**Survey and mine-hunting autonomous underwater vehicle**

**Who needs it**
- Naval and hydrographic teams that search the seabed from small ships, with no diver or tether.
- We expect to sell 6 a year.

**What it does**
- Carries a side-looking sonar on each flank for 30 hours at 3 knots, with the sonar running.
- Dashes at 5 knots or more.
- Works to 300 m in sea water.

**Size and handling**
- At most 5.5 m long, 950 mm wide at any rudder angle, and 1,100 kg in air.
- Lifted by one crane hook, flooded, with a 2 g snatch. Hangs within 5° of level.
- Stands on open decks, where sun heats its outside to 55 °C.

**Must fit**
- Two customer sonar arrays, 1,280 × 164 mm and 26 kg each, looking 17° below horizontal and held straight.
- Their electronics: 220 × 140 × 120 mm, 6.5 kg, 24 V, 160 W.
- The ship's 52 V, 50 A charger. Charging and Ethernet share one deck connection.

**Safety**
- Floats when everything stops.
- Comes up by itself after a fault. With all power lost it is up within four days.
- A boat crew can take it in tow without a swimmer.
- One action on deck stops propulsion and steering but leaves the computers running.

**Cost**
- Build cost below €500,000 without the survey sonar.
- Tooling made only for this vehicle below €60,000.
- Processes and suppliers are open.

**Design reasoning**

**What the brief turns into**

- Pressure at 300 m: 1,025 × 9.81 × 300 = 3.0 MPa.
- Lift: I take 1,600 kg with trapped water, so 1,600 × 9.81 × 2 = 31 kN on one hook.
- Energy: instruments and computers draw about 340 W. The propeller needs about 200 W at 3 knots. With assumed losses that is 0.63 kW, or 19 kWh in 30 hours.

**Decisions**

1. **Dry middle, flooded ends.** Batteries and electronics sit in a 620 mm pressure hull. Nose and tail flood under thin skins. A dry hull over the full length is simpler to wire, but each extra metre displaces π/4 × 0.62² × 1,025 = 309 kg, which must be ballasted. One metre more takes a 900 kg vehicle past the 1,100 kg limit.

2. **Batteries two abreast.** Eight bought 52 V, 3.4 kWh modules give 27 kWh. Six would give 20 kWh and almost no reserve for current, cold and ageing. In single file the eight take 2.96 m instead of 1.48 m, and the vehicle grows to 6.4 m. Two abreast sets the 590 mm bore.

3. **A rolled and welded hull.** The tubes are 15 mm 5083-O, which is harder to form than 5052 but stays stronger beside a weld. Wall stress is 3.0 × 302.5 / 15 = 61 MPa. Boring tubes from thick forgings avoids the long seam but wastes most of the metal, against the cost aim. Domes are spun from 10 mm plate of the same alloy. Milled 6061 rings carry two O-rings a joint and 24 M8 bolts. Ribs and joint rings, at most 320 mm apart, carry the skins, sonar beams and lifting saddle.

4. **One lifting bail over a doubled support.** A bail of 35 mm stainless bar stands midway between an extra rib and the middle joint's rings, 50 mm to each side. The rib takes half of 31 kN through two M10 screws, 8 kN each. A countersunk A4-70 screw yields at about 21 kN.

5. **Welded plate frames at the ends.** At six a year, laser-cut 6061 plate needs no special tooling. Twelve M8 bolts hold each frame to the hull. A 5 mm shear web on each flank stiffens the first bay.

6. **Formed ASA skins.** Glass laminate is stiffer, but needs moulds and hand work for every shell. The tooling aim decides for 6 mm ASA: mid-body sheets are bent hot over a drum, and only the curved shells need forming tools. ASA grows 0.067 mm per metre and kelvin more than aluminium, so each skin is fixed at one station along its length and slides in oversize holes elsewhere.

7. **Fins in an X.** Their tips reach a radius of 496 mm. An upright cross would be 992 mm wide, over the limit. The X is about 850 mm wide with fins hard over.

8. **One large, slow propeller.** It is 560 mm across and driven directly. A 300 mm propeller has 29% of the disc area and wastes more power in its wake, which costs endurance.

9. **Oil-filled drives.** Spring-loaded compensators hold the oil near sea pressure, so shaft seals don't carry the 3 MPa of depth.

**What each axis needs and gets**

- *Propeller:* an estimated 40 Nm at 400 rpm and 6.1 knots. The motor gives 60 Nm, 110 peak. The 25 mm shaft sees 16 × 110,000 / (π × 25³) = 36 MPa in torsion, before the keyway's effect. Thrust at that speed is at most 1.7 kW / 3.14 m/s = 540 N, taken by two 7207 bearings.
- *Each fin:* ½ × 1,025 × 3.14² × 0.089 m² = 450 N at a lift coefficient of 1. The shaft lies within about 10 mm of the mean quarter chord, so normal steering takes little torque. In a deep stall the force can move back to mid-chord, about 100 mm aft of the shaft, and asks for 45 Nm, which only the peak rating covers, by a tenth and without seal friction. That torque must be measured, or the fin angle limited at speed. The motor and 100:1 strain-wave gear give 20 Nm, 50 peak. The outer bearing sees 450 × 180 / 37 = 2.2 kN. The 316 shaft sees 70 MPa at its inner seal groove.
- *Each release pin:* the drop weight's is loaded most, with about 245 N from weight and spring. With friction of 0.3 on both sides it needs 147 N. The bought actuator pulls 300 N.

**Getting home without help**

A spring throws out a 12 kg steel weight when its pin is drawn. The weight hangs on a magnesium link that parts after 72 hours in sea water, so it also drops with no power. A second latch frees a float that carries a line from a horn in the nose. The enable plug lies in series with the thruster's contactor; pulling it also inhibits the fins, not the computers.

**Cables and hoses**

Ten ports and a centre port in each dome take the wet connectors, a depth sensor, a relief valve and a vacuum port, with slack in the leads behind them so that a dome stands off while still plugged. Power runs along one side of the racks, signals along the other. Hoses lead from two compensators to the four fin drives and the thruster.

**Making it**

- *Laser-cut plate, then drilled or welded:* ribs, frames, decks, sonar beams.
- *Turned:* drive cases, shafts, connector plates.
- *Milled:* joint rings, deck plates, latch blocks, HDPE fins.
- *Sawn bar:* rails, saddle bars, mast posts.
- *Folded sheet:* battery trays and racks.
- *Investment cast:* the propeller, with blades and hub in one; milling it from a 560 mm blank would turn most of the metal to chips.
- *Printed PA12:* mast cap, float lid, fin stubs and wire guards, which need no moulds.
- *Bought:* motors, gears, bearings, seals, batteries, computers, sensors, connectors and release actuators.

**Assembly and service**

1. Weld hull sections, domes and frames; drill the ribs afterwards in one jig.
2. Slide each loaded battery tray in from its own end until its far end lies under two studs, then screw down its near end.
3. Close the three joints and draw a vacuum.
4. Fit saddle, sonar beams, shims and arrays.
5. Build and oil-fill the drives, and bolt them to the tail.
6. Bolt on both frames, lay the wet cables, then fit the skins, fins and propeller.
7. Trim in a tank.

For battery service, take off the skins, frame and dome at one end, and draw the tray. At the tail the mid-body skins come off too, because that joint's bolt heads lie under them.

**Check against the brief**

- *6 a year:* not shown. The processes need little dedicated tooling, but shop hours and delivery times are still to be worked out.
- *Length 5.5 m:* met, 4.90 m over bumper and spinner.
- *Width 950 mm:* met, about 815 mm over the fairings and about 850 mm with fins hard over.
- *Mass 1,100 kg:* to be weighed. The design figure is 900 kg; my fuller estimate with cables, oil and foam is nearer 955 kg.
- *300 m:* to be pressure-tested. Beside a weld 5052 falls towards its annealed yield, about 65 to 90 MPa, so 61 MPa would leave little margin, and easy rolling and spinning don't justify that. The 5083-O plate of tubes and domes keeps at least 125 MPa beside a weld, 125 / 61 = 2.0 times the stress. By Windenburg and Trilling's formula a round tube buckles elastically between ribs only at about 37 MPa of sea pressure, so it yields first; the rolled tubes' roundness must be measured.
- *30 hours at 3 knots:* to be tested; 27 / 0.63 = 43 hours on paper.
- *5 knots:* to be tested; 6.1 estimated.
- *Lift at 2 g:* to be proof-loaded. The bail's legs see 31,000 / 1,924 = 16 MPa in tension, and bending at the crown comes on top: taken as half a ring, up to 31,000 × 48 / (π × 4,209) = 113 MPa, while 316 yields at about 205. A 25 mm bar would leave the hook an opening of 71 mm instead of 61, but would see 309 MPa in bending.
- *Level within 5°:* to be tested; about 3° tail down estimated.
- *55 °C on deck:* missed on paper while the hull is still cool, and to be tested. For skins fitted at 20 °C, the seam between mid-body and tail closes by 4.3 of its 5 mm if the hull warms as much. Over a hull still at 20 °C, ASA grows by its full 0.067 + 0.023 = 0.090 mm per metre and kelvin, and the seam would need 1.825 × 0.090 × 35 = 5.7 mm. It must be widened, as must the mid-body's forward seams, which close too. Round the cool hull the two tail halves grow by π × 730 × 0.090 × 35 / 1,000 = 7.2 mm, which closes each of their two seams by 7.2 / 2 = 3.6 mm. With gaps of 1.5 mm they would press together and bow, so the gaps are 4 mm. Two fin stubs are screwed across the seams, where the tail is 496 mm thick and a seam closes by 3.6 × 496 / 730 = 2.4 mm. All four stubs are alike, with slotted holes on one side that give 2.5 mm each way and must be lengthened for some margin; the screws there are turned in only until their heads touch.
- *Sonar fit:* met for size and angle: the beams are 1,280 × 164 mm and their seats look 17° down. Shims on four ribs set each beam straight, but how straight it stays at depth and in heat must be worked out against the array's tolerance, which the customer has yet to give. The electronics have their place on the forward rack, with a 24 V feed.
- *52 V, 50 A charger and Ethernet:* met, through one deck socket with Ethernet and two power contacts of 60 A.
- *Floats when stopped:* to be tested. Reserve is only about 7 kg by estimate, so trim plates must be counted out in the tank.
- *Surfaces after a fault, and within four days without power:* to be tested; the link is rated at 72 hours and must be renewed before each dive.
- *Tow without a swimmer:* to be tested at sea.
- *One-action stop:* met, by the enable plug.
- *Cost:* not costed, neither the €500,000 build nor the €60,000 of tooling. Both need quotes before release, the tooling for the curved shells' forms and the propeller's pattern. Formed skins, rolled hull and laser-cut frames serve it.

design.py (build123d, millimetres) builds the pieces and their assembly, and ends with product, the parts list, where each made piece names the folder of its shop programs. Its other words: bodies: what moves as one, the first standing still; joins: how the copies of a body hold; joints: a tree, each at 0 in the pose drawn; couples: gears, screws, belts and cables; springs: their two ends; cables: drawn only; order: each copy with the way it comes from, and how far; show: about six seconds of the product at work; stands: false if it is held, hung or bolted down; mounted: what a wall, door or bench holds; yearly: how many are made in a year; spec: the ratings, loads, sizes and flows of such a product; drives: what moves each axis; balances: it walks, flies, swims or balances; unit: two parts of one bought reducer or screw. Part 1 of 5:

FILE: design.py
"""A27-M survey vehicle: a dry pressure hull under flooded skins, flank sonars, four fins in an X and one propeller."""

import math
from bisect import bisect
from functools import cache
from typing import NamedTuple

from build123d import *


# x runs forward from the lifting bail. Angles round the hull: 0 port, 90 top, 180 starboard.

BODY_R, SKIN, SEAM = 365, 6, 1.5
# ASA moves 0.067 mm a metre and kelvin on aluminium. No screw lies more than 1100 from its skin's fixed one, so 4 of slip is over 50 K each way.
SLIP_HOLE, SLIP_HEAD, SLIP_GAP, TAIL_GAP, FLANK_GAP, SLIP_PLAY, DRAIN_D = 14, 20, 5, 4, 2.5, 0.1, 24  # drains in the belly
NOSE_LINE = [(1230, BODY_R), (1400, 357), (1600, 326), (1800, 280), (2000, 216), (2140, 160), (2230, 110), (2288, 58), (2310, 0)]
TAIL_LINE = [(-2400, 85), (-2200, 155), (-2000, 223), (-1800, 287), (-1600, 334), (-1400, 358), (-1180, BODY_R)]
TAIL_SLOPE = 0.35
BOW, STERN = NOSE_LINE[-1][0], TAIL_LINE[0][0]
CAP_SEAM, HOOD_SEAM, FORE_SEAM, BAND_SEAM, AFT_SEAM = 2140, 1650, 950, 780, -850
DECK_SEAM = 972  # a narrow strip lies between the joint band and the fore deck
STRAP_W, STRAP_END, STRAP_INSERT = 60, 10, 8  # a strap under the band's aft edge carries the top skin's end
WAIST, WAIST_AT_BOW = 42, 18
CHINE_SHARE, CHINE_DROP, BEAD_D, BEAD_SEAT = 0.5, 14, 13, 5.5
CHIN_SLANT = 134  # of the fore chin's edge under the bead
BELLY_ANGLE, KEEL = -35, 270
RECESS_X, RECESS_L, RECESS_W, RECESS_NOTCH = 2039, 302, 112, (36, 7)
PORT_CORNERS = [(1588, -196), (1570, -112), (1508, -122), (1536, -206)]
SCOOP_X, SCOOP_ANGLE, SCOOP, SCOOP_RAMP = 1498, 128, (64, 34), 3  # a shallow ramp leads the water out of the port
VENT_X, VENT_Z, VENT_L, VENT_H, VENT_PITCH_X, VENT_PITCH_Z, VENT_ROWS = -892, 27, 58, 31, 67, 39, (5, 3, 2, 3)
STERN_SLOT_X, STERN_SLOT = -2225, (44, 30)
WINDOW_R = 5

# Flank sonar; heights are taken from the hull axis along the array's normal
SONAR_TILT, SONAR_FACE, SONAR_SEAT = 17, 400, 350
ARRAY_X, ARRAY_L, ARRAY_W, BEAM_T = 25, 1280, 164, 15
ARRAY_SCREW_X, ARRAY_SCREW_Y, ARRAY_PLUG_X = (-500, -180, 230, 550), 72, 480
FAIRING_WALL, FAIRING_EDGE, FAIRING_DRAFT, FAIRING_FLANGE = 4, 9, 8, 21
FAIRING_Y, FAIRING_HALF = -10, 110
FAIRING_SLOT, FAIRING_HEAD = (17, 9), 16  # the fairing is fixed at its ramp, 1500 from its last screws
FAIRING_CORNERS = [(-828, 58, 58), (-722, FAIRING_HALF, 200), (880, FAIRING_HALF, 300), (1030, 48, 58)]  # x, half width, radius
RAMP_X, RAMP_ANGLE = 790, 5
LOOM_Y, LOOM_DEPTH = 58, 342  # the array cable's notch in the rings

# Pressure hull, with 61 MPa in its wall at 300 m
HULL_D, HULL_WALL, DOME_WALL, SECTION_L = 620, 15, 10, 900
HULL_BORE = HULL_D - 2 * HULL_WALL
DOME_D = HULL_BORE + 2 * DOME_WALL
RIB_T, RIB_AT = 20, (280, 580)
RIB_SPLIT = 8  # each rib is split at the keel: sprung over the rolled tube, drawn tight on it in the jig, and welded shut
FRAME_R = BODY_R - SKIN - 0.2
FLANGE_T, SOCKET_L, NECK_L = 22, 50, 20
# Weld grooves are drawn empty. Each ring has a 45 degree bevel over a lip that pilots the tube or dome and backs the root;
# the tube's seam is welded from inside, milled out to sound metal from outside, and filled.
WELD_BEVEL, PILOT_D, PILOT_BORE, PILOT_L, SEAM_GROOVE, SEAM_GROOVE_ANGLE = 12, 588, 576, 5, 10, 60
SEAL_D, SPIGOT_PLAY, SPIGOT_L, SPIGOT_BORE = 590, 0.25, 40, 560  # cut after welding
MAIN_GROOVE_D, MAIN_GROOVE_W, MAIN_GROOVES = 578.4, 9.5, (14, 29)  # ISO 3601-2, for O-rings 570 x 7: stretch 1.5%, squeeze 17%, fill 70%
JOINT_R, JOINT_BOLTS = 335, 24
FRAME_BOLT_ANGLES = (22.5, 41.5, 67.5)  # in each quarter; the middle one stands beside a webbed longeron
POLE_D, POLE_IN, POLE_OUT, POLE_R, POLE_PORTS = 200, 270, 300, 75, 10
BEARER_AT, BEARER_TOP, RAIL, RAIL_Y = (130, 770), -232, 30, 130
TRAY_FROM, TRAY_TO, TRAY_HALF, TRAY_T, TRAY_BEND, TRAY_TOP = 33, 852, 192, 4, 6, -5
TRAY_INSET, TRAY_STUD_D, GUIDE, GUIDE_PLAY, SLING_HOLE = 18, 10, 10, 0.5, 16
RACK_FROM, RACK_TO, RACK_TOP, RACK_FOOT, RACK_HOLE = 70, 815, 50, -45, 44
BATTERY, BATTERY_AT, BATTERY_SCREW_X, BATTERY_SCREW_Z = (370, 186, 200), (255, 630), 130, -25
LOOM_POST_AT, LOOM_TOP, LOOM_HALF = (310, 612), 205, 88
BOARD_L, BOARD_W, BOARD_T, BOARD_INSET, STANDOFF = 100, 70, 1.6, 5, 10

# Lifting points
SADDLE_L, SADDLE_W, SADDLE_H, SADDLE_Y, SADDLE_Z = 1300, 40, 20, 40, 333
SADDLE_SCREW_L, LIFT_SCREW_L = 35, 40  # 15 into a rib, where the drill's point stops 1.9 short of the tube, and 20 into a ring
PLATE_PITCH, PLATE_L, PLATE_W, PLATE_T, PLATE_GAP, PLATE_BOLT_X = 520, 212, 114, 34, 3, (-88, -18, 18, 88)
BAIL_D, BAIL_R, BAIL_LEG = 35, 48, 66
LUG_X, LUG_T, LUG_R, LUG_H, SHACKLE_PIN, SHACKLE_D, SHACKLE_LEG = 30, 30, 27, 36, 22, 19, 58

# Nose and tail frames
WEB, BULKHEAD, TAIL_WEB, LONGERON_DEPTH, BASE_BORE = 12, 20, 15, 40, 636
FRAME_HOLE, NOSE_GROMMET_Z, MAST_HOLE = 58, -36, 24
NOSE_LONGERONS, TAIL_LONGERONS = (37.5, -52.5), (142.5, 217.5, 322.5, 232.5, 277.5, 37.5)
NOSE_RING_X, TAIL_RING_X, HUB_X = 1414, -1530, -1800
# A shear web on each flank of each frame's first bay carries the flooded end in a 2 g lift: 50 MPa at the worst weld, which yields at 110
SHEAR_T, SHEAR_END_R, SHEAR_HAND_HOLE, SHEAR_DOME_GAP = 5, 165, 200, 4
NOSE_SHEAR_AT, TAIL_SHEAR_AT = 244, 266  # from the hull's axis
BOW_RIB_X, CHIN_RIB_X, LONGERON_END = 2090, 2028, 2168  # the frame ends behind the faces of both bow sonars
TOW_EYE, TOW_EYE_D, TOW_EYE_R, BIN_AT, BIN_D, BIN_WALL, BIN_H = (1890, 198), 16, 22, (1825, 85), 110, 3, 110
MODEM_DECK_Z, BELLY_DECK_Z, LOG_DECK_Z, MAST_DECK_Z = 340, -318, -200, 328
# Foam and trim plates bring the centre of gravity under the centre of buoyancy, and both near the bail
FOAM_T, FOAM_FLOOR, FOAM_WAY, FOAM_STUD = 50, 5, 80, (110, 130)  # the cables' way along the axis; stud y and z
FOAM_R, FOAM_W, FOAM_COUNT, NOSE_FOAM_COUNT = 250, 390, 4, 5  # blocks on each side of the tail ring, and behind the nose bulkhead
DEEP_FOAM_FLOOR, DEEP_FOAM_WAY = -150, 160  # the deep blocks straddle the cables, and end above the weight's release actuator
TRIM_L, TRIM_W, TRIM_T, TRIM_Z, TRIM_PITCH = 205, 70, 20, -245, 140
NOSE_TRIM_Z, NOSE_TRIM_COUNT = (-222, -140), 6
LOG_X, LOG_D = 1533, 130

# Nose fittings
MODEM_X, COLLAR_D, MODEM_D = 1209, 150, 100
GUARD_T, GUARD_FOOT, GUARD_SHOULDER, GUARD_H, GUARD_BAR = 10, 134, 70, 126, 22
EYE_Y, EYE_SEAT, EYE_SPACER = 58, 298, 16
STRIP_Z = 12
RUB_BLOCK, RUB_STRIP = (1690, 1946, 25, 20), (1947, 2218, 15, 15)  # from, to, height, depth
BUMPER_D, BUMPER_WALL, BUMPER_X, BUMPER_R, BUMPER_ANGLE, BUMPER_LEG = 22, 3, 2322.5, 96, 47, 88

# Releases
WEIGHT_X, WEIGHT_D, WEIGHT_H, CANISTER_D, CANISTER_WALL, CANISTER_H, CANISTER_T = 1310, 130, 118, 140, 3, 118, 5
LATCH_H, LATCH_NOSE, STEM_D, STEM_NECK, PIN_D, EJECT_L, LINK_L = 35, 54, 16, 7, 5, 45, 36
STROKE = 20
FLOAT_X, FLOAT_L, FLOAT_W, FLOAT_TOP, FLOAT_SLOPE, FLOAT_LID = 2022, 256, 96, 207, 17, 16

# Mast
MAST_AFT, MAST_FORE, MAST_W, MAST_PLATE_T = -1500, -1195, 40, 4
AFT_POST, FORE_POST, POST_TOP, MAST_PLATE_TOP, MAST_PLATE_AFT = 80, 30, 592, 548, -1468
MAST_EAR_Z, MAST_EDGE_SCREW_X = 532, -1459
CAP_X, CAP_L, CAP_W, CAP_Z, CAP_H, CAP_WALL = -1328, 372, 96, 586, 54, 4
CAP_SCREW_X, CAP_PLAY = -1423, 1
# Each aerial seats on a boss of the radio head that stands through the cap, on an O-ring 14 x 1.5: squeeze 23%, fill 73%
BOSS_D, BOSS_PROUD, BOSS_GROOVE, BOSS_GROOVE_DEPTH = 22, 0.5, (14, 18.2), 1.15
AERIAL_AT = {"Radio aerial": (-1340, 0), "Network aerial": (-1236, 16), "Satellite aerial": (-1277, 0), "Strobe": (-1484, 0), "Beacon": (-1178, 6)}

# Fins and their actuators; heights are taken from the hub's flats
FIN_X, FIN_ANGLES, FIN_RANGE, FIN_STOP, FIN_RATIO = -1880, (135, 225, 315, 45), 25, 30, 100
FIN_POSE = (-15, 0, 0, -20)
FIN_ROOT, FIN_TIP = ((185, 206), (-290, 97), 52), ((5, 378), (-288, 358), 28)  # leading edge, trailing edge, thickness
FIN_EDGE, FIN_SHAFT_D, FIN_SHAFT_TOP, FIN_BOLT_Z, DOG_D, DOG_L, DOG_FLAT = 2.5, 25, 250, (195, 235), 16, 10, 10.5
TIP_RECESS_AT, TIP_RECESS, TIP_RECESS_FLOOR = (-140, 332), (42, 26), 11
STUB_FROM, STUB_TO, STUB_W, STUB_GAP = -215, 50, 64, 9
STUB_SCREW_AT, STUB_GRIP, STUB_SLIP = ((-45, 18), (-130, 9)), 5, 5
HUB_D, HUB_BORE, HUB_L, HUB_FLAT, HUB_SEAT, HUB_BOLT_R = 260, 204, 160, 118, 80, 116
SERVO_BOLT_R, SERVO_SCREW_R, SPLINE_R, FLEX_R, STOP_R, STOP_D, GLAND_R, NIPPLE_R = 46.5, 35, 27, 9.5, 18.6, 8, 21.5, 20
SPLINE_D, SPLINE_Z, SPLINE_T, FLEX_TOP = 60, 11, 6.5, 43.5  # size 17 strain-wave set
SERVO_BASE, SERVO_JOINT, SERVO_TOP, BUSH_D = -48, -12, 146, 29
# Two ball bearings in the oil carry the fin and keep the flexspline centred: bore, outside, width and height of a 61806 and a 61905
INNER_BEARING, INNER_BEARING_Z, OUTER_BEARING, OUTER_BEARING_Z = (30, 42, 7), 67, (25, 42, 9), 103

# Thruster; lengths run aft from the hub
MOTOR_D, MOTOR_FROM, MOTOR_TO, CASE_D, CASE_FROM, CASE_TO, CASE_SCREW_R = 175, 40, 160, 202, 16, 182, 94
ROTOR_D, ROTOR_BORE, ROTOR_FROM, ROTOR_TO, CARRIER_BORE = 120, 90, 50, 150, 38
JOURNAL, SHAFT_BAR, SEAL_SHAFT, PROP_BORE, SHAFT_END = 35, 46, 32, 25, 576
THRUST_Z, THRUST_W, STERN_TUBE_END, CARRIER_END, CARRIER_SCREW_R, GUARD_SCREW_R = 365, 17, 416, 440, 43, 58
PROP_FROM, PROP_TO, PROP_HUB, PROP_PITCH, PROP_POSE, BLADES, BLADE_EDGE = 462, 518, 90, 680, 21, 2, 2  # 6.1 knots at 400 rpm and 40 Nm
BLADE_ROWS = [(36, 38, 20), (75, 38, 17), (120, 44, 13), (170, 54, 9), (220, 60, 6.5), (255, 54, 5), (273, 38, 4), (280, 20, 3.4)]  # radius, chord, thickness

# Screws: coarse pitch, clearance hole, socket
PITCH = {3: 0.5, 4: 0.7, 5: 0.8, 6: 1, 8: 1.25, 10: 1.5, 12: 1.5, 16: 1.5, 20: 1.5}  # fine from M12 on
CLEARANCE = {3: 3.4, 4: 4.5, 5: 5.5, 6: 6.6, 8: 9, 10: 11}
SOCKET = {3: 2.5, 4: 3, 5: 4, 6: 5, 8: 6, 10: 8}
HEAD = {3: 5.5, 4: 7, 5: 8.5, 6: 10, 8: 13, 10: 16}
SUNK_HEAD = 2.24  # ISO 10642, times the thread
SHORT_STUD, DECK_STUD = 16, 30  # threads of the short bulkhead connectors and of the deck fittings

LOW = (Align.CENTER, Align.CENTER, Align.MIN)
HIGH = (Align.CENTER, Align.CENTER, Align.MAX)


# ---------------------------------------------------------------- places, holes and sections


def fore(x, y=0, z=0):
    return Location(Plane((x, y, z), (0, 1, 0), (1, 0, 0)))


def aft(x, y=0, z=0):
    return Location(Plane((x, y, z), (0, -1, 0), (-1, 0, 0)))


def radial(x, angle, r=0):
    return Pos(x, 0, 0) * Rot(angle - 90, 0, 0) * Pos(0, 0, r)


def up(z):
    return Pos(0, 0, z)


OVER = Rot(180, 0, 0)
UPRIGHT = Rot(90, 0, 0)


def polar(r, angle):
    return r * math.cos(math.radians(angle)), r * math.sin(math.radians(angle))


def circle(r, count, z=0, start=0):
    return [Pos(*polar(r, start + 360 * k / count), z) for k in range(count)]


def both(*angles):
    """Port angles with their starboard twins."""
    return [twin for angle in angles for twin in (angle, 180 - angle)]


def within(place, others):
    return [place.inverse() * other for other in others]


def each(places, *inner):
    return [place * spot for place in places for spot in inner]


def spot(place, x=0, y=0, z=0):
    return (place * Pos(x, y, z)).position


def way(place, x=0, y=0, z=1):
    return spot(place, x, y, z) - place.position


class Bore(NamedTuple):
    """A drilled hole that runs along -z of its place."""

    at: Location
    d: float
    depth: float
    tap: float = 0
    tap_depth: float = 0
    sink: float = 0
    ream: bool = False


def plain(places, d, depth, ream=False):
    return [Bore(at, d, depth, ream=ream) for at in places]


def clear(seats, size, grip, sunk=False):
    return [Bore(at, CLEARANCE[size], grip + 2, sink=SUNK_HEAD * size * sunk) for at in seats]


def tapped(seats, size, length, grip=0):
    """For screws of that length, which first pass through grip."""
    deep = length - grip + 2 * PITCH[size]
    return [Bore(at * up(-grip), size - PITCH[size], deep + 2 * PITCH[size], size, deep) for at in seats]


def face_of(points):
    return Face(Wire.make_polygon(points))


def chamfered(profile):
    """(diameter, z, chamfer) corners as (radius, z) points."""
    corners, points = [Vector(p[0] / 2, p[1]) for p in profile], []
    for k, (corner, given) in enumerate(zip(corners, profile)):
        sides = (corners[k - 1], corners[(k + 1) % len(corners)])
        points += [corner + (side - corner).normalized() * given[2] for side in sides] if len(given) > 2 else [corner]
    return [(p.X, p.Y) for p in points]


def half_section(profile):
    return face_of([(r, 0, z) for r, z in chamfered(profile)])


def sleeve(bore, outside, z0, z1, edge=0):
    return [corner + (edge,) * bool(edge and corner[0]) for corner in ((bore, z0), (outside, z0), (outside, z1), (bore, z1))]


def groove(outside, root, z, width):
    return [(outside, z - width / 2), (root, z - width / 2), (root, z + width / 2), (outside, z + width / 2)]


def drill(holes, curved=False):
    """Takes the holes out of the piece that is being built; a doubly curved wall takes them as spline faces."""
    cutters = []
    for h in holes:
        mouth, lead = h.tap or h.d, max(2, h.d / 4)
        profile = [(0, lead), (h.sink + 2, lead), (h.sink + 2, 1), (mouth, (mouth - h.sink) / 2)] if h.sink else [(0, lead), (mouth, lead)]
        profile += [(h.tap, -h.tap_depth), (h.d, -h.tap_depth)] * bool(h.tap)
        profile += [(h.d, -h.depth), (0, -h.depth - 0.3 * h.d)]
        cutters.append(h.at * Rot(0, 0, 40) * Solid.revolve(half_section(profile), 360, Axis.Z))
    add([c.transform_geometry(Matrix()) for c in cutters] if curved else cutters, mode=Mode.SUBTRACT)


def turned(profile, holes=()):
    with BuildPart() as piece:
        revolve(half_section(profile), Axis.Z)
        if holes:
            drill(holes)
    return piece.part


def plate(outline, thickness, holes=()):
    with BuildPart() as piece:
        extrude(outline, amount=thickness, dir=(0, 0, 1))
        if holes:
            drill(holes)
    return piece.part


def threads(holes):
    return [{"male": False, "d": h.tap, "pitch": PITCH[h.tap], "from": spot(h.at), "to": spot(h.at, z=-h.tap_depth)} for h in holes if h.tap]


def thread(d, z0, z1, male=True):
    return [{"male": male, "d": d, "pitch": PITCH.get(d, 1.5), "from": [0, 0, z0], "to": [0, 0, z1]}]


# ---------------------------------------------------------------- the body's lines


@cache
def meridian(depth=0):
    """Tail, parallel body and nose as edges in XY, depth under the skin."""
    curves = []
    for line, ends in ((TAIL_LINE, [(1, TAIL_SLOPE), (1, 0)]), (NOSE_LINE, [(1, 0), (0, -1)])):
        ends = [Vector(end).normalized() for end in ends]
        outer = Edge.make_spline([Vector(p) for p in line], ends)
        steps = [math.sin(k * math.pi / 80) for k in range(38)] + [1]
        curves.append(Edge.make_spline([outer @ t + (outer % t).cross(Vector(0, 0, depth)) for t in steps], ends, scale=False))
    tail, nose = curves
    return tail, Edge.make_line(tail @ 1, nose @ 0), nose


@cache
def stations(depth):
    tail, _, nose = meridian(depth)
    return [curve @ (k / 400) for curve in (tail, nose) for k in range(401)]


def radius_at(x, depth=0):
    points = stations(depth)
    k = min(max(bisect(points, x, key=lambda p: p.X), 1), len(points) - 1)
    a, b = points[k - 1], points[k]
    return a.Y + (b.Y - a.Y) * (x - a.X) / (b.X - a.X)


def on_skin(x, angle, depth=0):
    """A place on the skin, z outward."""
    slope = math.degrees(math.atan2(radius_at(x + 2) - radius_at(x - 2), 4))
    return radial(x, angle, radius_at(x)) * Rot(0, -slope, 0) * up(-depth)


def lengthwise(depth, x0, x1):
    """Half the body's plan between two stations, depth under the skin."""
    tail, middle, nose = meridian(depth)
    end = tail @ 0 - (tail % 0) * 60
    whole = Face(Wire([tail, middle, nose, *Wire.make_polygon([nose @ 1, (end.X, 0), end, tail @ 0], close=False).edges()]))
    return (whole & face_of([(x0, -1), (x1, -1), (x1, 2 * BODY_R), (x0, 2 * BODY_R)])).faces()[0]


def band(outer, inner, x0, x1):
    return (lengthwise(outer, x0, x1) - lengthwise(inner, x0 - 1, x1 + 1)).faces()[0]


def wall(x0, x1, turn=0):
    """Half a turn of the skin between two seams."""
    return Solid.revolve(Rot(turn, 0, 0) * band(0, SKIN, x0 + SEAM / 2, x1 - SEAM / 2), 180, Axis.X)


@cache
def chine():
    """Where the black panels meet the chin, on the port side of the skin's inside."""
    tip_r = CHINE_DROP / (1 - CHINE_SHARE)
    nose = [p for p in stations(SKIN) if p.X > 0]
    a, b = next((a, b) for a, b in zip(nose, nose[1:]) if b.Y < tip_r)
    rows = [(x, BODY_R - SKIN) for x in range(FORE_SEAM - 50, NOSE_LINE[0][0] - 20, 50)]
    rows += [(p.X, p.Y) for p in nose[:360:15] + nose[360::4] if p.Y > tip_r + 4]
    drop = lambda r: CHINE_SHARE * r + CHINE_DROP
    points = [Vector(x, math.sqrt(r * r - drop(r) ** 2), -drop(r)) for x, r in rows]
    return points + [Vector(a.X + (b.X - a.X) * (tip_r - a.Y) / (b.Y - a.Y), 0, -tip_r)]


def round_the_bow(points):
    return points + [Vector(p.X, -p.Y, p.Z) for p in points[-2::-1]]


def bead_line():
    """Centre and direction of the bead along the chine, round the bow."""
    line, rise = round_the_bow(chine()), Vector(0, 0, 1)
    runs = [b - a for a, b in zip(line[:1] + line, line[1:] + line[-1:])]
    return [(p + (rise.cross(run).normalized() - rise) * BEAD_SEAT, run) for p, run in zip(line, runs)]


def sector(x0, x1, angle0, angle1, r0=BODY_R - SKIN, r1=BODY_R):
    strip = Rot(angle0, 0, 0) * face_of([(x0, r0), (x1, r0), (x1, r1), (x0, r1)])
    return Solid.revolve(strip, angle1 - angle0, Axis.X)


JOINTS_X = [AFT_SEAM + SECTION_L * k for k in range(3)]
SECTIONS = [Pos(x, 0, 0) for x in JOINTS_X[:2]]
RIBS_X = [x + at for x in JOINTS_X[:2] for at in RIB_AT]
FRAME_DEPTH = SKIN + 0.3
NOSE_BASE, TAIL_BASE = FORE_SEAM + FLANGE_T + WEB, AFT_SEAM - FLANGE_T - WEB
NOSE_WALL_AFT, NOSE_WALL_FORE = HOOD_SEAM - BULKHEAD / 2, HOOD_SEAM + BULKHEAD / 2


# ---------------------------------------------------------------- skins

WAIST_ANGLE = math.degrees(math.asin(WAIST / BODY_R))
SEAM_ANGLE = math.degrees(FLANK_GAP / BODY_R)
FLANK_SCREW_ANGLE, DECK_SCREW_ANGLES, CROWN_SCREW_ANGLE, RIM_INSET = 2.5, (14, 37.5, 58), 76, 15
RING_SCREW_ANGLES = both(FLANK_SCREW_ANGLE, 14, 37.5, 52.5, CROWN_SCREW_ANGLE, -37.5, -52.5)
AFT_RING, MID_RING, FORE_RING, RAMP_SCREW_X = AFT_SEAM + RIM_INSET, JOINTS_X[1] + RIM_INSET, FORE_SEAM - RIM_INSET, FORE_SEAM - FLANGE_T / 2
STERN_SCREW_X = STERN + 11
UPPER_TAIL, LOWER_TAIL = radial(0, FIN_ANGLES[0]), radial(0, FIN_ANGLES[2])  # the halves part through two fin shafts
STARBOARD_SONAR, PORT_SONAR = radial(0, 180 + SONAR_TILT), radial(0, -SONAR_TILT)
FIN_MOUNTS = [radial(FIN_X, angle, HUB_FLAT) for angle in FIN_ANGLES]


def rows(xs, angles):
    return [on_skin(x, angle) for x in xs for angle in angles]


TAIL_SCREW_X, UPPER_LONGERONS, LOWER_LONGERONS = (-1765, -1000, -1240, -1480), TAIL_LONGERONS[:2], TAIL_LONGERONS[2:]
TAIL_EDGE_SCREWS = rows((AFT_SEAM - RIM_INSET, TAIL_RING_X - 7), [52.5])  # along the upper half's port edge


def stern_screws(middle):
    return rows([STERN_SCREW_X], (middle - 45, middle + 45))


NOSE_SCREW_X = {"Aft chin": (1615, 1020), "Fore chin": (1700, 2005), "Fore deck": (1615, 1020), "Nose hood": (1700, 2070), "Nose cap": (2157,)}
NOSE_SCREW_ANGLE = {name: NOSE_LONGERONS["chin" in name] for name in NOSE_SCREW_X}
STRAP_SCREWS = rows([BAND_SEAM - RIM_INSET], both(*DECK_SCREW_ANGLES[:2]))
# A skin that is wrapped on rings is fixed by one countersunk screw near its crown, and slips both ways under flat heads elsewhere.
# The nose shells are fixed by two, and give by flattening their arch between them.
SKIN_SCREWS = {
    "Belly skin": rows([MID_RING], [KEEL]),
    "Port flank skin": rows([MID_RING], [0]),
    "Starboard flank skin": rows([MID_RING], [180]),
    "Joint band": rows([FORE_RING], [180 - CROWN_SCREW_ANGLE]),
    "Top skin": rows([MID_RING], [180 - CROWN_SCREW_ANGLE]),
    **{name: rows(NOSE_SCREW_X[name][:1], both(NOSE_SCREW_ANGLE[name])) for name in ("Aft chin", "Fore chin")},
    "Port nose panel": rows([NOSE_RING_X + 7], [0]),
    "Starboard nose panel": rows([NOSE_RING_X + 7], [180]),
    **{name: rows(NOSE_SCREW_X[name][:1], both(NOSE_SCREW_ANGLE[name])) for name in ("Fore deck", "Nose hood", "Nose cap")},
    "Upper tail half": rows(TAIL_SCREW_X[:1], UPPER_LONGERONS[:1]),
    "Lower tail half": rows(TAIL_SCREW_X[:1], LOWER_LONGERONS[:1]),
}
SLIP_SCREWS = {
    "Belly skin": rows((AFT_RING, MID_RING, FORE_RING), both(-52.5)),
    "Port flank skin": rows([AFT_RING], [0]) + rows([FORE_RING], [FLANK_SCREW_ANGLE]),
    "Starboard flank skin": rows([AFT_RING], [180]) + rows([FORE_RING], [180 - FLANK_SCREW_ANGLE]),
    "Joint band": rows([FORE_RING], both(*DECK_SCREW_ANGLES[:2]) + [CROWN_SCREW_ANGLE]),
    "Top skin": (
        rows([AFT_RING], both(*DECK_SCREW_ANGLES, CROWN_SCREW_ANGLE)) + rows([MID_RING], both(DECK_SCREW_ANGLES[0]) + [CROWN_SCREW_ANGLE])
        + rows(RIBS_X, both(DECK_SCREW_ANGLES[0])) + STRAP_SCREWS
    ),
    **{name: rows(xs[1:], both(NOSE_SCREW_ANGLE[name])) for name, xs in NOSE_SCREW_X.items()},
    "Port nose panel": rows([FORE_SEAM + RIM_INSET], [0]),
    "Starboard nose panel": rows([FORE_SEAM + RIM_INSET], [180]),
    "Upper tail half": rows(TAIL_SCREW_X[1:2], UPPER_LONGERONS[:1]) + rows(TAIL_SCREW_X, UPPER_LONGERONS[1:]) + TAIL_EDGE_SCREWS + stern_screws(FIN_ANGLES[0]),
    "Lower tail half": (
        rows(TAIL_SCREW_X[1:], LOWER_LONGERONS[:1]) + rows(TAIL_SCREW_X, LOWER_LONGERONS[1:])
        + rows([AFT_SEAM - RIM_INSET], both(-52.5)) + stern_screws(FIN_ANGLES[2])
    ),
}
SLIP_NAME = {name: "Panel screw" if "flank" in name or "panel" in name else "Slip screw" for name in SKIN_SCREWS}  # heads in the colour of their skin
DECK_EYES = {"Top skin": [on_skin(-810, 90)], "Upper tail half": [on_skin(-1175, 98), on_skin(-1160, 112), on_skin(-2150, 194)]}
DRAINS = {
    "Belly skin": rows((-710, -420, -160, -6, 195, 480, 785), [KEEL]),
    "Lower tail half": rows(range(-930, -1400, -100), (256, 268)),
    "Aft chin": rows((1030, 1130), [KEEL]),
}
SWITCH_AT = (-1114, 42)  # the main switch, flush with the skin
PLUG_X = -1085
DECK_SOCKET_X = -1143  # flush with the skin
STUB_SCREWS = [Pos(x, side * y, math.sqrt(radius_at(FIN_X + x) ** 2 - y * y) - HUB_FLAT + STUB_GRIP) for x, y in STUB_SCREW_AT for side in (1, -1)]


def skin_holes(name):
    screws = clear(SKIN_SCREWS[name], 6, SKIN, sunk=True) + plain(SLIP_SCREWS.get(name, []), SLIP_HOLE, SKIN + 2)
    return screws + clear(DECK_EYES.get(name, []), 5, SKIN) + plain(DRAINS.get(name, []), DRAIN_D, SKIN + 2)


def slip_seats(screw):
    return [at * up(SLIP_PLAY) for name in SKIN_SCREWS if SLIP_NAME[name] == screw for at in SLIP_SCREWS.get(name, [])]


def rub_screws(size, xs):
    return [up(STRIP_Z) * on_skin(x, angle, -size[3]) for angle in (0, 180) for x in xs]


BLOCK_SCREWS, STRIP_SCREWS = rub_screws(RUB_BLOCK, (1720, 1910)), rub_screws(RUB_STRIP, (1980, 2180))
BUMPER_CENTRE = Pos(BUMPER_X - BUMPER_R, 0, STRIP_Z)
BUMPER_BOLTS = [BUMPER_CENTRE * Rot(0, 0, side * BUMPER_ANGLE) * fore(BUMPER_R + BUMPER_D / 2, side * 30) for side in (1, -1)]
FAIRING_SCREWS = [on_skin(x, angle, -FAIRING_WALL) for side in ((0, -37.5), (180, 217.5)) for angle in side for x in RIBS_X]
RAMP_DROP = (RAMP_SCREW_X - RAMP_X) * math.tan(math.radians(RAMP_ANGLE))
RAMP_SCREWS = [at * Pos(RAMP_SCREW_X, side * y, SONAR_FACE - RAMP_DROP) for at, side in ((PORT_SONAR, -1), (STARBOARD_SONAR, 1)) for y in (35, -15)]
RAMP_GRIP = SONAR_FACE - RAMP_DROP - SONAR_SEAT


def half(items, side):
    """The port (1) or starboard (-1) half of a list."""
    return items[: len(items) // 2] if side > 0 else items[len(items) // 2 :]


def deck_windows():
    """Modem with its guard, the probe's port, the eye bolts and the float's recess."""
    with BuildSketch() as windows:
        with Locations((MODEM_X, 0)):
            Circle(COLLAR_D / 2 + 1.5)
            SlotOverall(2 * GUARD_FOOT + 14, GUARD_T + 3)
        add(face_of(PORT_CORNERS))
        corners = [v for v in windows.vertices() if v.Y < -100]
        fillet([v for v in corners if v.X < 1550], 36)
        fillet([v for v in windows.vertices() if (round(v.X), round(v.Y)) in PORT_CORNERS], WINDOW_R)
        with Locations((HOOD_SEAM, EYE_Y), (HOOD_SEAM, -EYE_Y)):
            Circle(11.5)
        with Locations((RECESS_X, 0)):
            RectangleRounded(RECESS_L, RECESS_W, WINDOW_R)
            RectangleRounded(RECESS_NOTCH[0], RECESS_W + 2 * RECESS_NOTCH[1], WINDOW_R)
    return windows.sketch


def upper_shell(name, x0, x1, rim=Plane.XY.offset(WAIST)):
    with BuildPart() as shell:
        add(wall(x0, x1))
        split(bisect_by=rim)
        extrude(deck_windows(), amount=2 * BODY_R, mode=Mode.SUBTRACT)
        drill(skin_holes(name), curved=True)
    return shell.part


SCOOP_FLOOR = on_skin(SCOOP_X, SCOOP_ANGLE) * Rot(0, SCOOP_RAMP, 0)


def scoop_outline():
    with BuildSketch() as outline:
        SlotOverall(*SCOOP, align=(Align.MIN, Align.CENTER))
    return Pos(-2, 0) * outline.sketch


def make_fore_deck():
    with BuildPart() as shell:
        add(upper_shell("Fore deck", DECK_SEAM, HOOD_SEAM))
        extrude(SCOOP_FLOOR * scoop_outline(), amount=2 * SKIN, mode=Mode.SUBTRACT)
    return shell.part


def make_nose_hood():
    return upper_shell("Nose hood", HOOD_SEAM, CAP_SEAM)


CAP_DIP = math.degrees(math.atan2(WAIST - WAIST_AT_BOW, BOW - CAP_SEAM))


def make_nose_cap():
    return upper_shell("Nose cap", CAP_SEAM, BOW + 10, Plane(Pos(CAP_SEAM, 0, WAIST) * Rot(0, CAP_DIP, 0)))


def chin_windows():
    """For the drop weight and the Doppler log"""
    with BuildSketch() as windows:
        with Locations((WEIGHT_X, 0), (LOG_X, 0)):
            Circle(CANISTER_D / 2)
    return windows.sketch


def chin_outline(slant):
    """The chin's edge against the bead, seen along the cutter that trims it."""
    cutter = Vector(math.tan(math.radians(slant)), 0, 1)
    edge = [centre - cutter.cross(run).normalized() * BEAD_SEAT for centre, run in bead_line()]
    line = [(p.rotate(Axis.Y, -slant).X, p.Y) for p in edge]
    with BuildSketch() as outline:
        with BuildLine():
            Spline(line)
            Line(line[-1], line[0])
        make_face()
    return outline.sketch


def chin(name, x0, x1, slant):
    with BuildPart() as shell:
        add(wall(x0, x1, 180))
        extrude(Rot(0, slant, 0) * chin_outline(slant), amount=BOW, both=True, mode=Mode.INTERSECT)
        extrude(chin_windows(), amount=-2 * BODY_R, mode=Mode.SUBTRACT)
        drill(skin_holes(name), curved=True)
    return shell.part


def make_aft_chin():
    return chin("Aft chin", FORE_SEAM, HOOD_SEAM, 0)


def make_fore_chin():
    return chin("Fore chin", HOOD_SEAM, BOW + 10, CHIN_SLANT)


def panel_outline():
    """The sound-transparent panel seen from the side."""
    low = [(p.X, p.Z + SEAM) for p in chine()]
    high = WAIST - SEAM
    with BuildSketch(Plane.XZ) as outline:
        with BuildLine():
            Spline(low)
            Polyline(low[-1], (BOW + 20, low[-1][1]), (BOW + 20, WAIST_AT_BOW - SEAM), (BOW, WAIST_AT_BOW - SEAM), (CAP_SEAM, high), (low[0][0], high), low[0])
        make_face()
        fillet(outline.vertices().sort_by_distance((*low[-1], 0))[0], 2 * WINDOW_R)
    return outline.sketch


def panel_holes(name, side):
    through = [at * up(-size) for seats, size in ((BLOCK_SCREWS, RUB_BLOCK[3]), (STRIP_SCREWS, RUB_STRIP[3]), (BUMPER_BOLTS, BUMPER_D)) for at in half(seats, side)]
    return skin_holes(name) + plain(through, 10, 12)


def nose_panel(name, side):
    with BuildPart() as shell:
        add(wall(FORE_SEAM, BOW + 10, -90 * side))
        extrude(Pos(0, side * SEAM, 0) * panel_outline(), amount=2 * BODY_R, dir=(0, side, 0), mode=Mode.INTERSECT)
        drill(panel_holes(name, side), curved=True)
    return shell.part


def make_port_nose_panel():
    return nose_panel("Port nose panel", 1)


def make_starboard_nose_panel():
    return nose_panel("Starboard nose panel", -1)


def make_chine_bead():
    """A white rubber cord that fills the groove between panels and chin."""
    rings = [Face(Wire.make_circle(BEAD_D / 2, Plane(centre, (-run.Y, run.X, 0), run))) for centre, run in bead_line()[2:-2]]
    with BuildPart() as bead:
        loft(rings, ruled=True)
    return bead.part


# Rolled skins: stations and angles of each, and of its windows
PLATE_ANGLE = math.degrees(math.asin((PLATE_W / 2 + SEAM) / (BODY_R - SKIN)))
BEAM_ANGLE = math.degrees(math.asin((ARRAY_W / 2 + 3) / (BODY_R - SKIN)))
PLATES_X = (-PLATE_PITCH, 0, PLATE_PITCH)
MID_BODY = (AFT_SEAM + SLIP_GAP / 2, FORE_SEAM + SEAM - SLIP_GAP)
BEAM_SPAN = (ARRAY_X - ARRAY_L / 2 - 3, ARRAY_X + ARRAY_L / 2 + 3)
ROLLED = {
    "Top skin": [(MID_BODY[0], BAND_SEAM - (SLIP_GAP - SEAM) / 2, WAIST_ANGLE, 180 - WAIST_ANGLE)]
    + [(x - PLATE_L / 2 - PLATE_GAP, x + PLATE_L / 2 + PLATE_GAP, 90 - PLATE_ANGLE, 90 + PLATE_ANGLE) for x in PLATES_X],
    "Joint band": [(BAND_SEAM + SEAM / 2, FORE_SEAM - SEAM, WAIST_ANGLE, 180 - WAIST_ANGLE)],
    "Band strap": [(BAND_SEAM - STRAP_W / 2, BAND_SEAM + STRAP_W / 2, STRAP_END, 180 - STRAP_END)],
    "Belly skin": [(*MID_BODY, 180 - BELLY_ANGLE, 360 + BELLY_ANGLE)],
    "Port flank skin": [(*MID_BODY, BELLY_ANGLE + SEAM_ANGLE, WAIST_ANGLE - SEAM_ANGLE), (*BEAM_SPAN, -SONAR_TILT - BEAM_ANGLE, -SONAR_TILT + BEAM_ANGLE)],
}
ROLLED["Starboard flank skin"] = [(x0, x1, 180 - a1, 180 - a0) for x0, x1, a0, a1 in ROLLED["Port flank skin"]]


def rolled_holes(name):
    edge = {"Belly skin": FAIRING_SCREWS[4:8] + FAIRING_SCREWS[12:], "Port flank skin": FAIRING_SCREWS[:4], "Starboard flank skin": FAIRING_SCREWS[8:12]}
    spacers = {"Port flank skin": half(RAMP_SCREWS, 1), "Starboard flank skin": half(RAMP_SCREWS, -1)}
    holes = skin_holes(name) + plain(each(edge.get(name, []), up(-FAIRING_WALL)), SLIP_HOLE, SKIN + 2)
    return holes + plain(each(spacers.get(name, []), up(BODY_R - SONAR_SEAT - RAMP_GRIP)), SPACER_D + SLIP_HOLE - 6, SKIN + 5)


def rolled_skin(name):
    panel, *windows = ROLLED[name]
    with BuildPart() as skin:
        add(sector(*panel))
        for window in windows:
            add(sector(*window, BODY_R - 2 * SKIN, BODY_R + SKIN), mode=Mode.SUBTRACT)
        drill(rolled_holes(name))
    return skin.part


def make_top_skin():
    return rolled_skin("Top skin")


def make_joint_band():
    return rolled_skin("Joint band")


STRAP_R = BODY_R - SKIN
STRAP_HOLES = plain(each(STRAP_SCREWS, up(-SKIN)), STRAP_INSERT, SKIN + 2)


def make_band_strap():
    with BuildPart() as strap:
        add(sector(*ROLLED["Band strap"][0], STRAP_R - SKIN, STRAP_R))
        drill(STRAP_HOLES)
    return strap.part


def make_seam_strip():
    with BuildPart() as strip:
        add(sector(FORE_SEAM + SEAM / 2, DECK_SEAM - SEAM, WAIST_ANGLE, 180 - WAIST_ANGLE, FRAME_R))
    return strip.part


def make_belly_skin():
    return rolled_skin("Belly skin")


def make_port_flank_skin():
    return rolled_skin("Port flank skin")


def make_starboard_flank_skin():
    return rolled_skin("Starboard flank skin")


SERVO_HOLE = 52


def vents(side):
    with BuildSketch() as grid:
        with Locations([(VENT_X - VENT_PITCH_X * k, side * (VENT_Z - VENT_PITCH_Z * row)) for row, count in enumerate(VENT_ROWS) for k in range(count)]):
            RectangleRounded(VENT_L, VENT_H, WINDOW_R)
        if side > 0:
            with Locations((STERN_SLOT_X, 0)):
                RectangleRounded(*STERN_SLOT, WINDOW_R)
    return grid.sketch


def mast_windows():
    with BuildSketch() as windows:
        with Locations(((MAST_AFT + MAST_FORE) / 2, 0)):
            RectangleRounded(MAST_FORE - MAST_AFT + 5, MAST_W + 2 * MAST_PLATE_T + 5, WINDOW_R)
        with Locations((PLUG_X, 0), (DECK_SOCKET_X, 0)):
            Circle(21)
        with Locations(SWITCH_AT):
            Circle(16)
    return windows.sketch


def shaft_window():
    with BuildSketch() as window:
        with Locations((FIN_X, 0)):
            Circle(SERVO_HOLE / 2)
    return window.sketch


def tail_windows(upper):
    """Each sketch with the angle from the half's crown along which it is cut."""
    shafts = [(angle, shaft_window()) for angle in (0, -90, 90)]
    return shafts + ([(45, vents(1)), (-45, mast_windows())] if upper else [(45, vents(-1))])


def tail_holes(upper):
    name, place = ("Upper tail half", UPPER_TAIL) if upper else ("Lower tail half", LOWER_TAIL)
    pilots = [at * up(-STUB_GRIP) for at in within(place, each(FIN_MOUNTS, *STUB_SCREWS)) if at.position.Z > 0]
    return [h._replace(at=place.inverse() * h.at) for h in skin_holes(name)] + plain(pilots, 2.3, SKIN + 3)


def tail_half(upper):
    with BuildPart() as shell:
        add(wall(STERN, AFT_SEAM - (SLIP_GAP - SEAM) / 2))
        split(bisect_by=Plane.XY.offset(TAIL_GAP / 2))
        for angle, windows in tail_windows(upper):
            extrude(Rot(angle, 0, 0) * windows, amount=2 * BODY_R, dir=way(Rot(angle, 0, 0)), mode=Mode.SUBTRACT)
        drill(tail_holes(upper), curved=True)
    return shell.part


def make_upper_tail_half():
    return tail_half(True)


def make_lower_tail_half():
    return tail_half(False)


# ---------------------------------------------------------------- flank sonar


FAIRING_LEAN = math.degrees(math.asin(FAIRING_Y / SONAR_SEAT))
PORT_FAIRING, STARBOARD_FAIRING = PORT_SONAR * Rot(FAIRING_LEAN, 0, 0), STARBOARD_SONAR * Rot(-FAIRING_LEAN, 0, 0)
FAIRING_LAND = math.sqrt(BODY_R**2 - (FAIRING_HALF + FAIRING_FLANGE - 2) ** 2)


def fairing_plan(grown):
    with BuildSketch() as plan:
        corners = [(x, way * y, r) for way in (-1, 1) for x, y, r in FAIRING_CORNERS[::-way]]
        add(face_of([c[:2] for c in corners]))
        for x, y, r in corners:
            fillet(plan.vertices().sort_by_distance((x, y, 0))[0], r)
        offset(amount=grown)
    return plan.sketch


@cache
def blister(side, depth):
    """The fairing's form on its piece of hull, depth under the outside."""
    top, foot, end = SONAR_FACE - depth, SONAR_SEAT - 20, FAIRING_CORNERS[-1][0] + 60
    start, knee = FAIRING_CORNERS[0][0] - 60, RAMP_X - depth * math.tan(math.radians(RAMP_ANGLE / 2))
    with BuildPart() as form:
        extrude(Pos(0, -side * FAIRING_Y, foot) * fairing_plan(3 - depth / math.cos(math.radians(FAIRING_DRAFT))), amount=80, taper=FAIRING_DRAFT)
        with BuildSketch(Plane.XZ) as ramp:
            Polygon((start, foot), (end, foot), (end, top - (end - knee) * math.tan(math.radians(RAMP_ANGLE))), (knee, top), (start, top), align=None)
            fillet(ramp.vertices().sort_by_distance((knee, top, 0))[0], 800 - depth)
        extrude(amount=200, both=True, mode=Mode.INTERSECT)
        fillet([e for e in form.edges() if e.bounding_box().min.Z > foot + 1 and e.bounding_box().size.Y < 150], FAIRING_EDGE - depth)
        with BuildSketch(Plane.YZ.offset(start)):
            Circle(BODY_R + 0.1 + FAIRING_WALL - depth)
            split(bisect_by=Plane.XZ.offset(20 - foot), keep=Keep.BOTTOM)
        extrude(amount=end - start)
    return Rot(-side * FAIRING_LEAN, 0, 0) * form.part


def fairing_seats(seats, side):
    return within(PORT_FAIRING if side > 0 else STARBOARD_FAIRING, half(seats, side))


def fairing_outline(side):
    with BuildSketch() as outline:
        add(fairing_plan(FAIRING_FLANGE))
        with Locations((ARRAY_X, side * FAIRING_Y * SONAR_FACE / SONAR_SEAT)):
            RectangleRounded(ARRAY_L + 6, ARRAY_W + 4, 8, mode=Mode.SUBTRACT)
        with Locations([tuple(spot(at, z=-FAIRING_WALL / 2))[:2] for at in fairing_seats(FAIRING_SCREWS, side)]):
            SlotOverall(*FAIRING_SLOT, mode=Mode.SUBTRACT)
    return outline.sketch


def fairing_holes(side):
    return clear(fairing_seats(RAMP_SCREWS, side), 5, FAIRING_WALL, sunk=True)


def fairing(side):
    with BuildPart() as shell:
        add(blister(side, 0))
        extrude(fairing_outline(side), amount=2 * BODY_R, mode=Mode.INTERSECT)
        add(blister(side, FAIRING_WALL), mode=Mode.SUBTRACT)
        split(bisect_by=Plane.XY.offset(FAIRING_LAND))
        drill(fairing_holes(side))
    return shell.part


def make_port_fairing():
    return fairing(1)


def make_starboard_fairing():
    return fairing(-1)


SPACER_D, SPACER_BORE, SPACER_L = 14, 7, SONAR_FACE - RAMP_DROP - FAIRING_WALL - SONAR_SEAT - 0.1


def make_fairing_spacer():
    with BuildPart() as spacer:
        revolve(half_section(sleeve(SPACER_BORE, SPACER_D, 0, SPACER_L + 5)), Axis.Z)
        split(bisect_by=Plane(up(SPACER_L) * Rot(0, RAMP_ANGLE, 0)), keep=Keep.BOTTOM)
    return spacer.part


SHIM_L, SHIM_T = 80, 1  # each is chosen to gauge, so that the beam lies straight
ARRAY_T, ARRAY_GRIP = SONAR_FACE - SONAR_SEAT - SHIM_T - BEAM_T, 25
BEAMS = [at * up(SONAR_SEAT + SHIM_T) for at in (PORT_SONAR, STARBOARD_SONAR)]
BEAM_SCREWS = [Pos(x, y, BEAM_T) for x in RIBS_X for y in (-25, 25)]
ARRAY_SCREWS = [Pos(x, y, BEAM_T + ARRAY_GRIP) for x in ARRAY_SCREW_X for y in (-ARRAY_SCREW_Y, ARRAY_SCREW_Y)]
BEAM_HOLES = clear(BEAM_SCREWS, 8, BEAM_T, sunk=True) + tapped(ARRAY_SCREWS, 6, ARRAY_GRIP + BEAM_T, ARRAY_GRIP)


def make_beam_shim():
    with BuildSketch() as outline:
        RectangleRounded(RIB_T, SHIM_L, 3)
        with Locations([(0, at.position.Y) for at in BEAM_SCREWS[:2]]):
            Circle(5, mode=Mode.SUBTRACT)
    return plate(outline.sketch, SHIM_T)


def make_array_beam():
    with BuildSketch() as outline:
        with Locations((ARRAY_X, 0)):
            RectangleRounded(ARRAY_L, ARRAY_W, 8)
        with Locations([(x, 0) for x in (-420, -120, 180, ARRAY_PLUG_X)]):
            SlotOverall(220, 90, mode=Mode.SUBTRACT)
    return plate(outline.sketch, BEAM_T, BEAM_HOLES)


def make_sonar_array():
    """Ceramic staves potted in polyurethane, with the cable's elbow on the back."""
    with BuildPart() as array:
        with BuildSketch(Pos(ARRAY_X, 0, BEAM_T)):
            RectangleRounded(ARRAY_L, ARRAY_W, 6)
        extrude(amount=ARRAY_T)
        with Locations([(ARRAY_X, side * (ARRAY_SCREW_Y - 10), BEAM_T + ARRAY_T) for side in (1, -1)]):
            Box(ARRAY_L, 3, 4, mode=Mode.SUBTRACT)
        with Locations((ARRAY_PLUG_X, 0, BEAM_T)):
            Cylinder(15, SONAR_SEAT + SHIM_T + BEAM_T - LOOM_DEPTH + 10, align=HIGH)
        with Locations(ARRAY_SCREWS):
            Cylinder(5.5, ARRAY_T, align=LOW, mode=Mode.SUBTRACT)
        drill(clear(ARRAY_SCREWS, 6, ARRAY_GRIP))
    return array.part


# ---------------------------------------------------------------- nose fittings


def rub_holes(size, seats):
    return clear(within(up(STRIP_Z - size[2] / 2), half(seats, 1)), 5, size[3], sunk=True)


def rub_places(size):
    return [up(STRIP_Z) * turn * up(-size[2] / 2) for turn in (Pos(), OVER)]


def make_rub_block():
    return plate(band(-RUB_BLOCK[3], -0.2, *RUB_BLOCK[:2]), RUB_BLOCK[2], rub_holes(RUB_BLOCK, BLOCK_SCREWS))


def make_rub_strip():
    return plate(band(-RUB_STRIP[3], -0.1, *RUB_STRIP[:2]), RUB_STRIP[2], rub_holes(RUB_STRIP, STRIP_SCREWS))


BUMPER_HOLES = clear(within(BUMPER_CENTRE, BUMPER_BOLTS), 5, BUMPER_D, sunk=True)
BUMPER_KNEES = [Vector(polar(BUMPER_R, side * BUMPER_ANGLE)) for side in (-1, 1)]
BUMPER_ENDS = [knee + Vector(polar(BUMPER_LEG, side * (BUMPER_ANGLE + 90))) for knee, side in zip(BUMPER_KNEES, (-1, 1))]

BUMPER_PLUGS = [BUMPER_CENTRE * Location(Plane(end, z_dir=end - knee)) for end, knee in zip(BUMPER_ENDS, BUMPER_KNEES)]


def make_bumper_plug():
    ribs = BUMPER_D - 2 * BUMPER_WALL + 0.08
    return turned([(3, -14), (ribs, -14, 1), (ribs, 0), (BUMPER_D, 0), (BUMPER_D, 3, 2), (3, 3)])


def make_bumper():
    with BuildPart() as tube:
        with BuildLine() as path:
            Line(BUMPER_ENDS[0], BUMPER_KNEES[0])
            ThreePointArc(BUMPER_KNEES[0], (BUMPER_R, 0), BUMPER_KNEES[1])
            Line(BUMPER_KNEES[1], BUMPER_ENDS[1])
        with BuildSketch(Plane(BUMPER_ENDS[0], z_dir=BUMPER_KNEES[0] - BUMPER_ENDS[0])):
            Circle(BUMPER_D / 2)
            Circle(BUMPER_D / 2 - BUMPER_WALL, mode=Mode.SUBTRACT)
        sweep(path=path.wire())
        drill(BUMPER_HOLES)
    return tube.part


MODEM = Pos(MODEM_X, 0, MODEM_DECK_Z)
COLLAR_T = 30
COLLAR_SCREWS = circle(66, 4, COLLAR_T, 45)
COLLAR = [(116.5, 0, 0.5), (COLLAR_D, 0, 0.5), (COLLAR_D, COLLAR_T, 3), (112, COLLAR_T), (112, 44, 2), (MODEM_D + 1, 44), (MODEM_D + 1, 10, 0.5), (116.5, 10)]
COLLAR_HOLES = clear(COLLAR_SCREWS, 5, COLLAR_T)

def make_modem_collar():
    return turned(COLLAR, COLLAR_HOLES)


def make_acoustic_modem():
    with BuildPart() as modem:
        revolve(half_section([(0, -65), (80, -65, 2), (80, 0), (116, 0), (116, 10, 1), (MODEM_D, 10), (MODEM_D, 100), (0, 100)]), Axis.Z)
        fillet(modem.edges().sort_by(Axis.Z)[-1], 14)
        with Locations((22, 0, -65)):
            Box(30, 22, 22, align=HIGH)
    return modem.part


GUARD = MODEM * UPRIGHT * up(-GUARD_T / 2)
GUARD_SCREWS = [MODEM * Pos(side * (GUARD_FOOT - inset), 0, -WEB) * OVER for side in (1, -1) for inset in (10, 30)]
GUARD_HOLES = tapped(within(GUARD, GUARD_SCREWS), 5, 20, WEB)


def make_guard():
    knee, inner = BODY_R - MODEM_DECK_Z, GUARD_FOOT - 42
    outside = [(GUARD_FOOT, 0), (GUARD_FOOT, knee), (GUARD_SHOULDER, GUARD_H)]
    inside = [(inner, 0), (inner, knee), (GUARD_SHOULDER - 12, GUARD_H - GUARD_BAR)]
    with BuildSketch() as outline:
        for points, radius, mode in ((outside, 22, Mode.ADD), (inside, 10, Mode.SUBTRACT)):
            with BuildSketch(mode=mode) as arch:
                Polygon(*points, *[(-x, z) for x, z in points[::-1]], align=None)
                fillet(arch.vertices().group_by(Axis.Y)[-1], radius)
    return plate(outline.sketch, GUARD_T, GUARD_HOLES)


EYES = [Pos(HOOD_SEAM, y, EYE_SEAT + EYE_SPACER) for y in (EYE_Y, -EYE_Y)]
EYE_SLEEVE = sleeve(9, 20, -EYE_SPACER, 0, 0.5)


def make_eye_spacer():
    return turned(EYE_SLEEVE)


def make_eye_bolt():
    with BuildPart() as eye:
        revolve(half_section([(0, -30), (8, -30, 0.6), (8, 0), (20, 0), (20, 6, 3), (0, 6)]), Axis.Z)
        with Locations(up(19) * UPRIGHT):
            Torus(15, 4)
    return eye.part


def make_deck_eye():
    with BuildPart() as eye:
        with BuildSketch():
            SlotOverall(60, 14)
        extrude(amount=3)
        with BuildSketch(Plane.XZ):
            with Locations((0, 9)):
                RectangleRounded(44, 17, 7)
                RectangleRounded(34, 9, 4, mode=Mode.SUBTRACT)
        extrude(amount=2.5, both=True)
        Cylinder(2.5, 14, align=HIGH)
    return eye.part


# ---------------------------------------------------------------- lifting points

PLATES = [Pos(x, 0, SADDLE_Z + SADDLE_H) for x in PLATES_X]
PLATE_BOLTS = [Pos(x, y, PLATE_T) for y in (SADDLE_Y, -SADDLE_Y) for x in PLATE_BOLT_X]
PLATE_HOLES = clear(PLATE_BOLTS, 10, PLATE_T)
BAIL_HOLES = plain([Pos(x, 0, PLATE_T) for x in (-BAIL_R, BAIL_R)], BAIL_D, PLATE_T + 2)
LUG = Pos(LUG_X, 0, PLATE_T + LUG_H) * UPRIGHT
LUGS = each(PLATES[::2], LUG)
SHACKLE_R = (LUG_T + 1 + SHACKLE_D) / 2
REST_D, REST_H = 22, LUG_H - SHACKLE_D / 2
RESTS = each(PLATES[::2], Pos(LUG_X - SHACKLE_LEG - SHACKLE_R, 0, PLATE_T))
LUG_HOLES = plain([up(LUG_T / 2)], SHACKLE_PIN + 0.5, LUG_T + 2)


def deck_plate(holes):
    with BuildSketch() as outline:
        RectangleRounded(PLATE_L, PLATE_W, 6)
    return plate(outline.sketch, PLATE_T, holes)


def make_deck_plate():
    return deck_plate(PLATE_HOLES)


def make_bail_plate():
    return deck_plate(PLATE_HOLES + BAIL_HOLES)


def u_bar(d, radius, leg):
    """Round bar bent to a U, its ends on z = 0."""
    with BuildPart() as bar:
        with BuildLine(Plane.XZ) as path:
            Line((-radius, 0), (-radius, leg))
            ThreePointArc((-radius, leg), (0, leg + radius), (radius, leg))
            Line((radius, leg), (radius, 0))
        with BuildSketch(Pos(-radius, 0, 0)):
            Circle(d / 2)
        sweep(path=path.line)
    return bar.part


def make_lifting_bail():
    return u_bar(BAIL_D, BAIL_R, BAIL_LEG)


def make_shackle_lug():
    with BuildPart() as lug:
        with BuildSketch():
            Circle(LUG_R)
            Rectangle(2 * LUG_R, LUG_H, align=(Align.CENTER, Align.MAX))
        extrude(amount=LUG_T / 2, both=True)
        drill(LUG_HOLES)
    return lug.part


def make_shackle_rest():
    return turned(sleeve(0, REST_D, 0, REST_H))


SHACKLE_HALF = SHACKLE_R + SHACKLE_D / 2 + 0.3


def make_shackle_bow():
    with BuildPart() as bow:
        add(Rot(0, -90, 0) * u_bar(SHACKLE_D, SHACKLE_R, SHACKLE_LEG))
        with Locations(up(SHACKLE_R), up(-SHACKLE_R)):
            add(turned(sleeve(0, 46, -SHACKLE_D / 2 - 0.3, SHACKLE_D / 2 + 0.3, 4)))
        Cylinder(SHACKLE_PIN / 2, 100, mode=Mode.SUBTRACT)
    return bow.part


def make_shackle_pin():
    return turned([(0, -SHACKLE_HALF), (SHACKLE_PIN, -SHACKLE_HALF, 1), (SHACKLE_PIN, SHACKLE_HALF), (32, SHACKLE_HALF), (32, SHACKLE_HALF + 9, 3), (0, SHACKLE_HALF + 9)])


# ---------------------------------------------------------------- mast

POST_Z = MAST_DECK_Z + WEB
POST_H = POST_TOP - POST_Z
FORE_POST_AT, AFT_POST_AT = Pos(MAST_FORE - FORE_POST / 2, 0, POST_Z), Pos(MAST_AFT + AFT_POST / 2, 0, POST_Z)
POSTS_X = (MAST_FORE - FORE_POST / 2, MAST_AFT + AFT_POST - 15)
MAST_CABLE_X, POD_TOP, POD_GRIP = -1300, CAP_Z + CAP_H - CAP_WALL, 30
POST_SCREWS = [Pos(x, 0, MAST_DECK_Z) * OVER for x in POSTS_X]
FOOT_SCREWS = [Pos(x, 0, POST_Z) for x in (-1262, -1400)]
POD_SCREWS = [Pos(x, 0, POST_TOP + POD_GRIP) for x in POSTS_X]
MAST_SIDES = [Pos(0, y, 0) * UPRIGHT for y in (MAST_W / 2 + MAST_PLATE_T, -MAST_W / 2)]
MAST_SCREWS = [Pos(x, side * (MAST_W / 2 + MAST_PLATE_T), z) * Rot(-90 * side, 0, 0) for side in (1, -1) for x in (*POSTS_X, MAST_EDGE_SCREW_X) for z in (428, 506)]
MAST_FOOT_HOLES = clear(within(up(MAST_DECK_Z), POST_SCREWS), 8, WEB, sunk=True) + clear(within(up(MAST_DECK_Z), FOOT_SCREWS), 8, WEB)
MAST_PLATE_HOLES = clear(within(MAST_SIDES[1], half(MAST_SCREWS, -1)), 5, MAST_PLATE_T)
AERIALS = {name: Pos(*at, CAP_Z + CAP_H + BOSS_PROUD) for name, at in AERIAL_AT.items()}
CAP = Pos(CAP_X, 0, CAP_Z)
MAST_PORT = Pos(MAST_CABLE_X, 0, MAST_PLATE_TOP + 4) * OVER
CAP_SCREWS = [Pos(CAP_SCREW_X - CAP_X, side * CAP_W / 2, CAP_H / 2) * Rot(-90 * side, 0, 0) for side in (1, -1)]
POD_HOLES = (
    tapped(within(CAP, AERIALS.values()), 12, 16)
    + tapped(within(CAP, [MAST_PORT]), 16, SHORT_STUD)
    + tapped(CAP_SCREWS, 4, 16, CAP_WALL + CAP_PLAY)
    + clear(within(CAP, POD_SCREWS), 8, POD_GRIP)
)
